Hello,

We bake 200 mm silicon wafers in ovens with air or nitrogen at up to 300 °C, and our plastic carriers can't follow them there. We need an open metal wafer cassette that carries, stores and bakes 25 wafers (0.725 mm thick, 53 g each). We expect to take 400 a year.

A robot loads it cool, with the wafers level. Its taught positions are fixed: first slot centre 23.4 mm above the stage, pitch 6.39 mm. Each slot must be within 0.1 mm of that, and left and right must agree within 0.1 mm. The robot's wrist is 80 mm wide, hangs below the blade and stops 35 mm short of the wafers' centre, even at the lowest slot. The stage is flat, with two jaws 4 mm high that reach 45 mm either side of the middle. They take a cross rib 6.35 mm wide under the wafers' centre.

Wafers must sit wholly behind the front of the cassette and draw out with less than 1 N. We also store and bake cassettes mouth up, on a rack with a V-shaped ridge, 20 mm wide and 5 mm high, level with the middle slot. Operators must be able to tip a full load from one cool cassette into another of the same kind without touching a wafer; the slots should line up within 0.5 mm.

The cassette must fit in a 250 mm cube and weigh no more than 3.5 kg empty. One gloved hand carries it full, and whatever is held must take twice the full weight without bending for good, even hot. Hot air has to reach every wafer.

It is washed ultrasonically in neutral detergent, rinsed in deionised water and dried with hot nitrogen. Nothing in it may trap water or give off vapour in the oven. Please leave a flat field of 50 x 18 mm on the side for our code.

Regards,
Wafer handling

## Design

**What heat and the robot ask for**

The wafers weigh little: 25 x 53 g is 1.33 kg. With a 3.5 kg cassette, twice the full weight is 2 x 4.83 x 9.81 = 95 N, so I design the lift for 100 N. The harder demands are 25 pairs of slots within 0.1 mm, and a frame that stays tight and lets go of its wafers after each bake.

Ordinary plastics are out: even PEEK is good for only about 250 °C in long use. Stainless steel in the shape I arrive at would weigh almost three times as much as aluminium, about 9 kg. Folded stainless sheet could be light, but the rims would rest on narrow cut edges, and the slot heights would depend on the folds. I choose aluminium 7075-T6 from stress-relieved plate. It loses its temper above 150 °C, so I count on a yield of only 100 MPa cold and 45 MPa at 300 °C.

**Two walls carry all the slots**

Four notched posts would be lighter, but four combs would have to agree for each wafer. One solid block would need no joints, but 216 x 218 x 200 mm of aluminium is 26 kg, nearly all of it cut away. I use two grooved walls, joined by a plate at the top and an H-shaped bar at the bottom. Each wall stands on the stage itself and the H-bar hangs 0.3 mm clear, so slot height depends on one piece only.

At 400 cassettes a year the walls are milled. An extrusion could give straight grooves, but not the closed-in rear, and its tolerance over 153 mm of slots is too coarse.

**A groove that guides but doesn't grip**

The groove bottoms are 202.5 mm apart, which leaves 1.25 mm on each side of the wafer. At 300 °C the frame has widened by 202.5 x 23.6e-6 x 280 = 1.3 mm and the wafer by about 0.2, so the fit only gets looser. Grooves 10 mm deep still hold 7.5 mm of rim on the far side when a cold wafer lies hard against one wall.

Each groove is 2 mm high at the bottom and flares at 7 degrees to about 4.5 mm at the round tooth tips. The flare guides the wafer in, and the wafer rests by its edge alone. The price is a small tilt: a wafer pushed fully to one side lies 2 x 1.25 x tan 7° = 0.3 mm out of level.

At the rear the groove bottoms turn in at 35 degrees and stop the wafer at two places. A level wafer meets the flanks there, with its front edge 2 mm behind the mouth. With the mouth up it sinks about 2 mm further, on to the groove bottoms. When the frame shrinks on cooling, the wafer can ride back up as long as friction stays below tan 35° = 0.70. The bend has a 60 mm radius, so a disc cutter of smaller radius can follow it.

**Walls cut for air, weight and the rack**

Behind the wafers' widest point each wall turns in at 27 degrees and ends in a 5 mm rail. The back stays open for 134 mm between the rails. A slot 14 x 115 mm goes through each wall ahead of the wafer stops. The rails are the feet for mouth-up storage, and a notch 21 mm wide and about 5.5 mm deep takes the rack's ridge.

A recess 3 mm deep in the outer face saves about 0.1 kg a wall and leaves 4.75 mm behind the grooves. Near the front a groove frames a flat field of 57 x 20 mm for the code. Set-back bands run along the top and bottom of the face, the lower with two small flats.

**Joints that survive the oven**

Tongues on the top plate and H-bar enter the walls by 9.5 mm. Their sloping, rounded ends have 0.05 mm of play, which sets the walls fore and aft within 0.05 / sin 55° = 0.06 mm. Shoulders set the width. The top joint carries the lift, so its mortise is closed above: the lip would catch the plate if the screws were lost. The H-bar carries no lift and sits in an open rebate.

Eight M3 x 12 stainless screws hold the frame. Aluminium outgrows steel by 6.6e-6 x 280 x 5.5 = 0.01 mm over the thickest clamped tongue. A plain screw would then press harder on softened threads, and could be loose when cold again. A conical spring washer squeezed by 0.1 mm takes up the change. It presses with an estimated 550 N; over three quarters of the thread cylinder that is 550 / (0.75 x π x 3 x 5.75) = 14 MPa, against a hot shear yield of about 26. Creep over hours at 300 °C isn't in this sum and has to be worked out before release. Thread locker would give off vapour, so the screws go in dry. They are bored through at 0.8 mm to let the blind holes dry.

**The bar under the wafers**

The H-bar's web begins 26 mm ahead of the wafers' centre, and the wrist stops at 35. Underneath, reliefs 7 mm deep leave the 6.35 mm rib standing for the stage's jaws.

**Lifting with the mouth tipped up**

Nothing closes the mouth: a spring would work against the 1 N draw-out, and a latch would have to be opened for the robot. Instead the handle stands about 40 mm ahead of the centre of gravity. The cassette then hangs with its mouth tipped up by about 17 degrees, and the wafers lean on their stops.

A large finger is about 20 mm thick, or 28 in a glove of 4 mm, and four side by side need 4 x 28 = 112 mm. A low arch, 18.6 mm high and 97 mm wide inside, would admit only the fingertips, and a hot cassette held by those can be dropped. The opening is therefore 43.3 mm high and 130 mm wide.

The grip is 14 x 8 mm. With 100 N in the middle of the 145 mm between its screws, the stress is 100 x 145 / 4 / 143 = 25 MPa, against 45 hot. Two M4 x 12 screws, on spring washers of the same kind, hold the handle from below, sunk in the plate. Their threads see more: 1500 / (0.75 x π x 4 x 8.8) = 18 MPa.

**Tipping a load across**

Two stainless 303 pins in the left wall enter two holes in the right wall of the other cassette, until the flat fronts meet. Pins of 4.02 mm in 4.5 mm holes have 0.48 mm of play, so the slots are off by 0.24 mm at most from this play. The pins are pressed in with a knurl, because softened aluminium would let a plain press fit go.

**Finish and assembly**

All aluminium pieces are milled and hard anodised 25 micrometres thick, since a thin film crazes least when hot. Threads and pin holes are masked.

The pins go into the left wall and the handle on to the top plate. The plate enters the left wall, the right wall closes on it, and the H-bar comes up from below. The frame is squared on a flat plate that has openings under the lower screws, with gauge discs in the slots, and the screws are tightened crosswise.

**Check against the brief**

- Size: met, 221 x 218 x 245 mm over pins and handle, in a 250 mm cube.
- Mass: about 3.1 kg by estimate; to be weighed.
- Slot heights and left-right agreement: to be gauged on each cassette. Hot, the top slot rises by 1.2 mm, so the robot must load cool.
- Wrist, stage jaws and rack ridge: met, with 9 mm ahead of the web, 3.3 mm over the jaws and 0.5 mm over the crest of the ridge.
- Wafers behind the front: met, by 2 mm, once they are pushed back to their stops. Draw-out below 1 N: met when level, since a wafer weighs 0.52 N and nothing grips it. After a mouth-up bake it needs friction below 0.70, still to be measured.
- Tipping across: to be tested. The pins' play gives up to 0.24 mm and the slots' own tolerance up to 0.2, which leaves 0.06 of the 0.5 for errors in the pin holes. Their positions must be held to that, or the 4.5 mm holes made smaller.
- Twice the full weight: met in the grip. The front frame screws take about 50 N each of direct pull, but the bending plate also pries on them, so the frame joints are to be tested hot. The washers' edges will bed into hot aluminium; I expect about 70% of the force to remain, to be tested.
- One gloved hand: met with gloves up to 4 mm thick, which need 28 of the opening's 43.3 mm in height and 112 of its 130 mm in width.
- 300 °C: to be tested. The strength sums allow for softening but not for creep, and film and teeth need inspection for crazing and wear.
- Air to every wafer: to be tested. The side slots miss the lowest and highest few wafers, which rely on the mouth and back.
- Washing: grooves drain at both ends; drying is to be tested. Mouth up, the blind pin holes hold water; they need drains, which aren't in the model yet.
- Vapour: not shown. The screws are dry, but the anodic film can hold water, so its sealing and first bake must be settled.
- Code field: met, 57 x 20 mm for the 50 x 18 asked.

Two more weak spots stay. A cassette tipped mouth down drops its wafers. This is unsolved: the buyer must be asked whether to add a removable bar. And the taught pitch isn't the standard 6.35 mm, so loads can be tipped only into cassettes of this kind.

design.py (build123d, millimetres) builds the pieces and their assembly, and ends with product, the parts list, where each made piece names the folder of its shop programs. Its other words: bodies: what moves as one, the first standing still; joins: how the copies of a body hold; joints: a tree, each at 0 in the pose drawn; stops: copies that meet at the end of a range; order: each copy with the way it comes from, and how far; show: about six seconds of the product at work; comes_out: pulls right out; prop: only held or worked on; carries: the load of its use; yearly: how many are made in a year; spec: the ratings, loads, sizes and flows of such a product.

FILE: design.py
"""Metal cassette for 25 wafers of 200 mm. The mouth is at x = 0 and the left wall at +y."""
from functools import cache
from math import cos, radians, sin, tan

from build123d import *

LENGTH, WIDTH, HEIGHT = 221, 218, 245

WAFER_D, WAFER_T, WAFER_NOTCH, WAFER_EDGE_R = 200, 0.725, 1, 0.3
WAFER_X, WAFER_SLOT = 102, 21  # axis of a seated wafer, and the slot that is filled
SLOTS, PITCH, FIRST_SLOT = 25, 6.39, 23.4
SLOT_SPAN, GROOVE_DEPTH, GROOVE_W = 202.5, 10, 2  # groove bottoms are flat, not round
FLANK, TIP_R, TIP_OVER = 7, 1, 0.05  # the grooves flare from their bottoms to round tips; a wafer lies on its edge
LEAD_IN, LEAD_OVER = 4, 1  # chamfer on the teeth at the mouth
STOP_ANGLE, STOP_BEND_R, STOP_END_Y = 35, 60, 64  # the groove bottoms close in and stop the wafer

# Transfer pins and their holes
PIN_D, PIN_PROUD, PIN_NOSE_R, PIN_Y, PIN_INSET = 4, 5, 1.5, 99, 8
PIN_SEAT, PIN_TIGHT, PIN_CHAMFER = 8, 0.02, 0.6  # the pin is pressed home on the flat floor of its seat
KNURL_START, KNURL_DEPTH = 1, 0.1  # a knurl on the pressed end holds the pin when hot; drawn plain
SOCKET_D, SOCKET_MOUTH, SEAT_MOUTH = 4.5, 5.7, 4.5
SOCKET_DEPTH = 9

# Walls; the left one's outer face mirrors the right one's
WALL_L, WALL_H = LENGTH - PIN_PROUD, 2 * FIRST_SLOT + (SLOTS - 1) * PITCH
GROOVE_Y = SLOT_SPAN / 2
INNER_Y, OUTER_Y = GROOVE_Y - GROOVE_DEPTH, WIDTH / 2
FLANGE_T, FLANGE_CORNER, FLANGE_CORNER_R, EDGE_R = 4, 8, 8, 1.5
TAPER_X, TAPER_R, KNEE_X, KNEE_Y = 100, 150, 132, 104  # the outer face eases in toward the knee
SLANT, SLANT_T, BEND_R = 27, 10, 8  # angle, thickness and inner radius of the part behind the knee
SHOULDER_Y, SHOULDER_R, ROOT_X, ROOT_R = 77, 15, 190, 2  # the slant rolls down onto the rail
RAIL_Y, RAIL_T, RAIL_H, RAIL_R = 67, 5, 193, 2
STEP_X, STEP_R = 188, 3  # the top edge drops to the rail
NOTCH_W, NOTCH_DEPTH = 21, 6
BAND_H, RECESS_DEPTH, RECESS_R = 10.5, 3, 2
RECESS_X, RECESS_Z = (33, 105), (21, 177)
LABEL_X, LABEL_Z, BORDER_W, BORDER_DEPTH, CORNER_R = (5, 28), (17, 77), 1.5, 1.5, 1.5
VENT_X, VENT_H, VENT_R = (138.5, 152.5), 115, 5
PATCH_X, PATCH_L, PATCH_Z, PATCH_DEPTH = (49.5, 105), 15, (6, 10), 0.5

# Frame joints: tenons fill mortises (top plate) and rebates (H-bar); their slanted ends set the walls fore and aft
TENON_X, TENON_L, TENON_ANGLE, TENON_R, TENON_ROOT_R = (42, 124), 9.5, 55, 16, 5
TENON_PLAY, PLAY = 0.05, 0.2  # round a tenon, and over the top plate, which is clamped on the mortise floor
SCREW_X, SCREW_INSET = (57, 109), 5.5

# Top plate and handle
TOP_X, TOP_T, LIP_T = (31, 177), 5.5, 6.5
TOP_Z = WALL_H - LIP_T
MORTISE_Z = TOP_Z - TOP_T
HANDLE_X, HANDLE_W, HANDLE_SPAN, HANDLE_H = 56, 14, 160, HEIGHT - TOP_Z  # the arch admits a gloved hand
FOOT_L, GRIP_T, ARCH_R, OPENING_R = 15, 8, 25, 16

# H-bar
HBAR_T, HBAR_FRONT, WEB_FRONT, TOE_Y, WEB_Y, TOE_R, WEB_R = 14, 38, 76, 84, 54, 3, 15
HBAR_REAR, WEB_REAR, TENON_T = 128, 115, 7.5
HBAR_LIFT = 0.3  # clear of the stage, so that the feet of the walls alone set the slots' height
REBATE_Z = HBAR_LIFT + TENON_T
RELIEF_Y, RELIEF_DEPTH, RELIEF_FILLET = 57, 7, 3
RIB_W, RELIEF_R = 6.35, 9  # locating rib under the wafers' axis

# Vented screws: thread, length, head diameter, head height, radius on the head, key
FRAME_SCREW = (3, 12, 5.5, 3, 0.3, 2.5)  # ISO 4762
HANDLE_SCREW = (4, 12, 7.6, 2.2, 1.9, 2.5)  # ISO 7380
SCREW_VENT = 0.8  # lets the blind holes dry out
# Conical spring washers (DIN 6796) keep the screws tight through baking: bore, outside, thickness, free height
WASHERS = {3: (3.2, 7, 0.6, 0.85), 4: (4.3, 9, 1, 1.3)}
SQUEEZE = 0.1  # about 550 N on an M3 and 1500 N on an M4; the clamped metal grows 0.01 at most against its screw
WASHER_H = {thread: sizes[3] - SQUEEZE for thread, sizes in WASHERS.items()}
CLEARANCE, TAP_DRILL, COUNTERBORE = {3: 3.4, 4: 4.5}, {3: 2.5, 4: 3.3}, {3: 7.4, 4: 9.5}
SEAT_W, SEAT_R, HBAR_SINK, HANDLE_SINK = 8, 3.5, 4, 3.5  # heads lie under the face
TAPPED, TOP_TAPPED = (10, 11.5), (6.7, 7.7)  # depths of thread and drilled hole

SLOT_Z = [FIRST_SLOT + i * PITCH for i in range(SLOTS)]
PIN_Z = (PIN_INSET, WALL_H - PIN_INSET)
SCREW_Y = INNER_Y + SCREW_INSET
FOOT_Y = (HANDLE_SPAN - FOOT_L) / 2
SIDES = (1, -1)


def slant_x(y, depth=0):
    """Where the wall's slanted outer face, or a plane so deep under it, passes y."""
    return KNEE_X + (KNEE_Y - y) / tan(radians(SLANT)) - depth / sin(radians(SLANT))


def stop_x(y):
    """Where the groove bottom of the wafer stop passes y; it is as far from the seated wafer as those at the sides."""
    return WAFER_X + (GROOVE_Y - y * cos(radians(STOP_ANGLE))) / sin(radians(STOP_ANGLE))


def oblong(u, v, radius):
    return [(u[0], v[0], radius), (u[1], v[0], radius), (u[1], v[1], radius), (u[0], v[1], radius)]


def about(middle, size):
    return middle - size / 2, middle + size / 2


def both_sides(half):
    return [(x, -y, radius) for x, y, radius in half] + half[::-1]


def tenon(play):
    """The corners of a mortise, or of the tenon that has so much play in it."""
    inset, length = play / sin(radians(TENON_ANGLE)), TENON_L - play
    front, rear, run = TENON_X[0] + inset, TENON_X[1] - inset, length / tan(radians(TENON_ANGLE))
    return [(front, INNER_Y, TENON_ROOT_R), (front + run, INNER_Y + length, TENON_R),
            (rear - run, INNER_Y + length, TENON_R), (rear, INNER_Y, TENON_ROOT_R)]


# Outlines are lists of corners with their radii. Seen from above, (x, y, radius):
OUTER_FACE = [(0, OUTER_Y, 0), (TAPER_X, OUTER_Y, TAPER_R), (KNEE_X, KNEE_Y, 0),
              (slant_x(SHOULDER_Y), SHOULDER_Y, SHOULDER_R), (ROOT_X, RAIL_Y + RAIL_T, ROOT_R),
              (WALL_L, RAIL_Y + RAIL_T, 0)]
INNER_FACE = [(0, INNER_Y, 0), (slant_x(INNER_Y, SLANT_T), INNER_Y, BEND_R),
              (slant_x(RAIL_Y, SLANT_T), RAIL_Y, 0), (WALL_L, RAIL_Y, 0)]
GROOVE_PATH = [(-1, GROOVE_Y, 0), (stop_x(GROOVE_Y), GROOVE_Y, STOP_BEND_R), (stop_x(STOP_END_Y), STOP_END_Y, 0)]
TOP_BEND_X = slant_x(INNER_Y, SLANT_T + PLAY)
TENON = tenon(TENON_PLAY)
MORTISE = [(HBAR_FRONT, TOE_Y, 0), (HBAR_FRONT, INNER_Y, 0), *tenon(0), (HBAR_REAR, INNER_Y, 0), (HBAR_REAR, TOE_Y, 0)]
TOP_OUTLINE = both_sides([(TOP_X[0], INNER_Y, 0), *TENON, (TOP_BEND_X, INNER_Y, BEND_R),
                          (TOP_X[1], INNER_Y - (TOP_X[1] - TOP_BEND_X) * tan(radians(SLANT)), 0)])
HBAR_OUTLINE = both_sides([(WEB_FRONT, WEB_Y, WEB_R), (HBAR_FRONT, TOE_Y, TOE_R), (HBAR_FRONT, INNER_Y, 0), *TENON,
                           (HBAR_REAR, INNER_Y, 0), (HBAR_REAR, TOE_Y, TOE_R), (WEB_REAR, WEB_Y, WEB_R)])
RELIEFS = [oblong(x, (-RELIEF_Y, RELIEF_Y), RELIEF_R)
           for x in ((WEB_FRONT - 2 * RELIEF_R, WAFER_X - RIB_W / 2), (WAFER_X + RIB_W / 2, HBAR_REAR))]
SCREW_SEATS = [oblong(about(x, SEAT_W), about(side * (SCREW_Y + SEAT_W / 2), 2 * SEAT_W), SEAT_R)
               for side in SIDES for x in SCREW_X]

# Seen from the side, (x, z, radius):
MIDDLE_Z = WALL_H / 2
SIDE_OUTLINE = [(0, 0, 0), (WALL_L, 0, RAIL_R), (WALL_L, MIDDLE_Z - NOTCH_W / 2, 0),
                (WALL_L - NOTCH_DEPTH, MIDDLE_Z, STEP_R), (WALL_L, MIDDLE_Z + NOTCH_W / 2, 0),
                (WALL_L, RAIL_H, RAIL_R), (STEP_X, RAIL_H, STEP_R), (STEP_X, WALL_H, STEP_R), (0, WALL_H, 0)]
FLOOR_Y = OUTER_Y - RECESS_DEPTH
BAND_X = (FLANGE_T + RECESS_DEPTH, KNEE_X)
FLOORS = [oblong(RECESS_X, RECESS_Z, RECESS_R), *[oblong(BAND_X, about(z, 2 * BAND_H), RECESS_R) for z in (0, WALL_H)]]
LABEL = oblong(LABEL_X, LABEL_Z, RECESS_R)
VENT = oblong(VENT_X, about(MIDDLE_Z, VENT_H), VENT_R)
PATCHES = [oblong(about(x, PATCH_L), PATCH_Z, CORNER_R) for x in PATCH_X]

# Seen from the mouth, (y, z, radius):
FLANGE_OUTLINE = [(INNER_Y, 0, 0), (FLOOR_Y, 0, 0), (OUTER_Y, FLANGE_CORNER, FLANGE_CORNER_R),
                  (OUTER_Y, WALL_H - FLANGE_CORNER, FLANGE_CORNER_R),
                  (OUTER_Y - FLANGE_CORNER, WALL_H, 0), (INNER_Y, WALL_H, 0)]
TIP_Y, TIP_Z = INNER_Y - TIP_OVER, GROOVE_W / 2 + (GROOVE_DEPTH + TIP_OVER) * tan(radians(FLANK))
GROOVE = both_sides([(GROOVE_Y, GROOVE_W / 2, 0), (TIP_Y, TIP_Z, TIP_R),
                     *[(y, PITCH / 2 - TIP_OVER, 0) for y in (TIP_Y, TIP_Y - 1)]])


def arch(span, height, radius):
    return [(span / 2, 0, 0), (span / 2, height, radius), (-span / 2, height, radius), (-span / 2, 0, 0)]


ARCH = arch(HANDLE_SPAN, HANDLE_H, ARCH_R)
OPENING = arch(HANDLE_SPAN - 2 * FOOT_L, HANDLE_H - GRIP_T, OPENING_R)[::-1]


def outline(corners):
    with BuildSketch(mode=Mode.PRIVATE) as sketch:
        Polygon(*[corner[:2] for corner in corners], align=None)
        for u, v, radius in corners:
            if radius:
                fillet(sketch.vertices().sort_by_distance((u, v, 0))[0], radius)
    return sketch.sketch


def side_plane(y):
    """A sketch plane at y that looks toward -y."""
    return Plane.XZ.offset(-y)


def from_below(x, y, z=0):
    return Plane((x, y, z), z_dir=(0, 0, -1))


def groove():
    """The room of one flared wafer groove, about z = 0."""
    with BuildPart(mode=Mode.PRIVATE) as room:
        with BuildLine() as path:
            FilletPolyline(*[corner[:2] for corner in GROOVE_PATH], radius=STOP_BEND_R)
        with BuildSketch(Plane.YZ.offset(GROOVE_PATH[0][0])):
            add(outline(GROOVE))
        sweep(path=path.wire(), normal=(1, 0, 0))
    return room.part


def tapped_hole(thread, depths):
    with BuildPart(mode=Mode.PRIVATE) as room:
        for diameter, depth in zip((thread, TAP_DRILL[thread]), depths):
            Cylinder(diameter / 2, depth, align=(Align.CENTER, Align.CENTER, Align.MAX))
    return room.part


@cache
def wall(hole_d, mouth_d, hole_depth):
    """A grooved wall at +y, with two holes in its front face."""
    with BuildPart() as part:
        with BuildSketch():
            add(outline(INNER_FACE + OUTER_FACE[::-1]))
        extrude(amount=WALL_H)
        # Rear rail with its locating notch, and the vent
        with BuildSketch(side_plane(OUTER_Y)):
            add(outline(SIDE_OUTLINE))
            add(outline(VENT), mode=Mode.SUBTRACT)
        extrude(amount=OUTER_Y, mode=Mode.INTERSECT)
        # Cut corners and round edges of the front flange
        with BuildSketch(Plane.YZ):
            add(outline(oblong((INNER_Y, OUTER_Y), (0, WALL_H), 0)))
            add(outline(FLANGE_OUTLINE), mode=Mode.SUBTRACT)
        extrude(amount=BAND_X[0], mode=Mode.SUBTRACT)
        fillet(part.faces().sort_by(Axis.X)[0].edges(), EDGE_R)
        # Recess and end bands with sloped sides, a groove round the label field, two flats in the lower band
        with BuildSketch(side_plane(FLOOR_Y)):
            add([outline(floor) for floor in FLOORS])
        extrude(amount=FLOOR_Y - OUTER_Y, taper=-45, mode=Mode.SUBTRACT)
        with BuildSketch(side_plane(OUTER_Y)):
            add(outline(LABEL))
            offset(amount=-BORDER_W, kind=Kind.INTERSECTION, mode=Mode.SUBTRACT)
        extrude(amount=BORDER_DEPTH, mode=Mode.SUBTRACT)
        with BuildSketch(side_plane(FLOOR_Y)):
            add([outline(patch) for patch in PATCHES])
        extrude(amount=PATCH_DEPTH, mode=Mode.SUBTRACT)
        # Wafer grooves, and the lead-in on the teeth between them
        with Locations(*[(0, 0, z) for z in SLOT_Z]):
            add(groove(), mode=Mode.SUBTRACT)
        with BuildSketch(Plane.YZ), Locations((INNER_Y - LEAD_OVER, MIDDLE_Z)):
            SlotCenterToCenter(SLOT_Z[-1] - FIRST_SLOT, 2 * (LEAD_IN + LEAD_OVER), rotation=90)
        extrude(amount=LEAD_IN + LEAD_OVER / 2, taper=45, mode=Mode.SUBTRACT)
        # Mortise for the top plate, rebate for the H-bar, and their screw holes
        for z, height in ((MORTISE_Z, TOP_T + PLAY), (0, REBATE_Z)):
            with BuildSketch(Plane.XY.offset(z)):
                add(outline(MORTISE))
            extrude(amount=height, mode=Mode.SUBTRACT)
        with Locations(*[(x, SCREW_Y, WALL_H) for x in SCREW_X]):
            Hole(COUNTERBORE[3] / 2, LIP_T)
        with Locations(*[(x, SCREW_Y, MORTISE_Z) for x in SCREW_X]):
            add(tapped_hole(3, TOP_TAPPED), mode=Mode.SUBTRACT)
        with Locations(*[from_below(x, SCREW_Y, REBATE_Z) for x in SCREW_X]):
            add(tapped_hole(3, TAPPED), mode=Mode.SUBTRACT)
        # Transfer holes
        with Locations(*[Plane((0, PIN_Y, z), z_dir=(-1, 0, 0)) for z in PIN_Z]):
            CounterSinkHole(hole_d / 2, mouth_d / 2, hole_depth, 90)
    return part.part


def make_left_wall():
    return wall(PIN_D, SEAT_MOUTH, PIN_SEAT)


def make_right_wall():
    return mirror(wall(SOCKET_D, SOCKET_MOUTH, SOCKET_DEPTH), Plane.XZ)


def make_top_plate():
    with BuildPart() as part:
        with BuildSketch():
            add(outline(TOP_OUTLINE))
        extrude(amount=TOP_T)
        with Locations(*[(x, side * SCREW_Y, TOP_T) for x in SCREW_X for side in SIDES]):
            Hole(CLEARANCE[3] / 2)
        with Locations(*[from_below(HANDLE_X, side * FOOT_Y) for side in SIDES]):
            CounterBoreHole(CLEARANCE[4] / 2, COUNTERBORE[4] / 2, HANDLE_SINK)
    return part.part


def make_h_bar():
    with BuildPart() as relief:
        with BuildSketch():
            add([outline(corners) for corners in RELIEFS])
        extrude(amount=RELIEF_DEPTH)
        fillet(relief.edges().group_by(Axis.Z)[-1], RELIEF_FILLET)
    with BuildPart() as part:
        with BuildSketch():
            add(outline(HBAR_OUTLINE))
        extrude(amount=HBAR_T)
        # Shoulders over the tenons set the walls apart
        with BuildSketch(Plane.XY.offset(TENON_T)):
            add([outline(oblong((HBAR_FRONT, HBAR_REAR), (side * INNER_Y, side * OUTER_Y), 0)) for side in SIDES])
        extrude(amount=HBAR_T, mode=Mode.SUBTRACT)
        # The reliefs leave two feet and the cross rib standing
        add(relief.part, mode=Mode.SUBTRACT)
        # The seats of the screws are open to the tenons' tips: no thin rim, and the joint drains
        with BuildSketch():
            add([outline(seat) for seat in SCREW_SEATS])
        extrude(amount=HBAR_SINK, mode=Mode.SUBTRACT)
        with Locations(*[from_below(x, side * SCREW_Y) for x in SCREW_X for side in SIDES]):
            Hole(CLEARANCE[3] / 2)
    return part.part


def make_handle():
    with BuildPart() as part:
        with BuildSketch(Plane.YZ):
            add(outline(ARCH + OPENING))
        extrude(amount=HANDLE_W / 2, both=True)
        flanks = part.faces().filter_by(Axis.X)
        fillet(flanks.edges().filter_by(lambda edge: edge.center().Z > 1), EDGE_R)
        with Locations(*[from_below(0, side * FOOT_Y) for side in SIDES]):
            add(tapped_hole(4, TAPPED), mode=Mode.SUBTRACT)
    return part.part


def make_pin():
    with BuildPart() as part:
        with BuildSketch(Plane.XY.offset(-PIN_SEAT)):
            Circle((PIN_D + PIN_TIGHT) / 2)
        extrude(amount=PIN_SEAT + PIN_PROUD)
        fillet(part.edges().sort_by(Axis.Z)[-1], PIN_NOSE_R)
        chamfer(part.edges().sort_by(Axis.Z)[0], PIN_CHAMFER)
    return part.part


def make_screw(d, length, head_d, head_h, head_r, key):
    with BuildPart() as part:
        with BuildSketch(Plane.XZ):
            add(outline([(SCREW_VENT / 2, -length, 0), (d / 2, -length, 0), (d / 2, 0, 0), (head_d / 2, 0, 0),
                         (head_d / 2, head_h, head_r), (SCREW_VENT / 2, head_h, 0)]))
        revolve(axis=Axis.Z)
        with BuildSketch(Plane.XY.offset(head_h)):
            RegularPolygon(key / 2, 6, major_radius=False)
        extrude(amount=-key / 2, mode=Mode.SUBTRACT)
    return part.part


def make_washer(thread):
    """A conical spring washer as fitted."""
    (bore, outside, thickness, _), height = WASHERS[thread], WASHER_H[thread]
    with BuildPart() as part:
        with BuildSketch(Plane.XZ):
            Polygon((outside / 2, 0), (outside / 2, thickness), (bore / 2, height), (bore / 2, height - thickness),
                    align=None)
        revolve(axis=Axis.Z)
    return part.part


def make_wafer():
    with BuildPart() as part:
        with BuildSketch():
            Circle(WAFER_D / 2)
        extrude(amount=WAFER_T)
        fillet(part.edges().filter_by(GeomType.CIRCLE), WAFER_EDGE_R)
        with BuildSketch(), Locations((WAFER_D / 2, 0)):
            RegularPolygon(WAFER_NOTCH, 4)
        extrude(amount=WAFER_T, mode=Mode.SUBTRACT)
    return part.part


WAFER_Z = SLOT_Z[WAFER_SLOT - 1] - GROOVE_W / 2 - (GROOVE_Y - WAFER_D / 2 + WAFER_EDGE_R) * tan(radians(FLANK))
FRAME_SEATS = [Location((x, side * SCREW_Y, z), (turn, 0, 0))
               for z, turn in ((TOP_Z, 0), (HBAR_LIFT + HBAR_SINK, 180)) for side in SIDES for x in SCREW_X]
HANDLE_SEATS = [Location((HANDLE_X, side * FOOT_Y, MORTISE_Z + HANDLE_SINK), (180, 0, 0)) for side in SIDES]

if __name__ == "__main__":
    pin, frame_screw, handle_screw = make_pin(), make_screw(*FRAME_SCREW), make_screw(*HANDLE_SCREW)
    frame_washer, handle_washer = make_washer(3), make_washer(4)
    assembly = Compound(children=[
        Location((0, 0, 0)) * make_left_wall(),  # Left wall-1
        Location((0, 0, 0)) * make_right_wall(),  # Right wall-1
        Location((0, 0, HBAR_LIFT)) * make_h_bar(),  # H-bar-1
        Location((0, 0, MORTISE_Z)) * make_top_plate(),  # Top plate-1
        Location((HANDLE_X, 0, TOP_Z)) * make_handle(),  # Handle-1
        *[Location((0, PIN_Y, z), (0, -90, 0)) * pin for z in PIN_Z],  # Transfer pin
        *[seat * frame_washer for seat in FRAME_SEATS],  # Frame washer
        *[seat * Pos(Z=WASHER_H[3]) * frame_screw for seat in FRAME_SEATS],  # Frame screw
        *[seat * handle_washer for seat in HANDLE_SEATS],  # Handle washer
        *[seat * Pos(Z=WASHER_H[4]) * handle_screw for seat in HANDLE_SEATS],  # Handle screw
        Location((WAFER_X, 0, WAFER_Z)) * make_wafer(),  # Wafer-1
    ])

# Teeth, threads and screw seats are sized for metal that baking has softened: 100 MPa cold, 45 at 300 C
ANODISED = {"material": "aluminium 7075-T6", "finish": "#b5a985 anodised aluminium"}
# A2 screws, fitted dry: oil or thread locker would outgas
STAINLESS = {"material": "stainless steel 304", "finish": "stainless steel"}
SPRINGY = {"material": "stainless spring steel 17-7PH", "finish": "stainless steel"}
WALLS = ["Left wall-1", "Right wall-1"]
product = {
    "name": "Metal cassette for 25 wafers of 200 mm",
    "yearly": 400,
    "pieces": {
        "Left wall": {"folder": "left_wall", **ANODISED},
        "Right wall": {"folder": "right_wall", **ANODISED},
        "H-bar": {"folder": "h_bar", **ANODISED},
        "Top plate": {"folder": "top_plate", **ANODISED},
        "Handle": {"folder": "handle", **ANODISED},
        "Transfer pin": {"folder": "pin", "material": "stainless steel 303", "finish": "stainless steel"},
        "Frame screw": {"bought": "ISO4762 M{}x{} vented".format(*FRAME_SCREW), **STAINLESS},
        "Handle screw": {"bought": "ISO7380 M{}x{} vented".format(*HANDLE_SCREW), **STAINLESS},
        "Frame washer": {"bought": "conical spring washer DIN 6796 M3, 0.85 high when free", "grams": 0.14, **SPRINGY},
        "Handle washer": {"bought": "conical spring washer DIN 6796 M4, 1.3 high when free", "grams": 0.38, **SPRINGY},
        "Wafer": {"bought": "silicon wafer 200 x 0.725", "material": "silicon", "finish": "#3c3c40 silicon",
                  "grams": 53, "prop": True},
    },
    "bodies": {"frame": ["Left wall-1"], "wafer": ["Wafer-1"]},
    "joins": [[f"Transfer pin-{n}", "Left wall-1", "press"] for n in (1, 2)],  # knurled
    # The wafer lies loose, and a robot lifts it 0.5 off the flanks before it draws it out
    "joints": [{"name": "unload", "type": "slide", "on": "frame", "moves": "wafer", "at": [WAFER_X, 0, WAFER_Z],
                "axis": [-1, 0, 0], "range": [0, WAFER_X + WAFER_D / 2], "comes_out": True}],
    "stops": [{"joint": "unload", "at": 0, "between": ["Wafer-1", copy]} for copy in WALLS],
    "order": [
        {"put": ["Left wall-1"]},
        {"put": ["Transfer pin-1", "Transfer pin-2"], "from": [-1, 0, 0], "travel": 20},
        {"group": "top", "steps": [
            {"put": ["Top plate-1"]},
            {"put": ["Handle-1"], "from": [0, 0, 1], "travel": 20},
            {"put": ["Handle washer-1", "Handle washer-2"], "from": [0, 0, -1], "travel": 30},
            {"put": ["Handle screw-1", "Handle screw-2"], "from": [0, 0, -1], "travel": 30}]},
        {"put": ["@top"], "from": [0, -1, 0], "travel": 40},
        {"put": ["Right wall-1"], "from": [0, -1, 0], "travel": 40},
        {"put": ["H-bar-1"], "from": [0, 0, -1], "travel": 30},
        *[{"put": [f"Frame {piece}-{n}" for n in numbers], "from": [0, 0, way], "travel": 30}
          for numbers, way in (((5, 6, 7, 8), -1), ((1, 2, 3, 4), 1)) for piece in ("washer", "screw")],
        {"put": ["Wafer-1"], "from": [-1, 0, 0], "travel": 210},
    ],
    "show": [{"move": {"unload": 130}, "seconds": 3}, {"move": {"unload": 0}, "seconds": 3}],
    "carries": [{"on": WALLS, "newtons": 13}],  # 25 wafers
    "spec": {
        "size": [LENGTH, WIDTH, HEIGHT], "wafer": WAFER_D, "range_c": [20, 300], "bake_c": 300,
        "mates": [[copy, "wafer slots 200", [WAFER_X, 0, MIDDLE_Z], [0, 0, 1]]
                  for copy in WALLS] + [["Wafer-1", "wafer 200"]],
        "loads": [{"on": "Handle-1", "newtons": 100, "way": [0, 0, 1]}],
    },
}
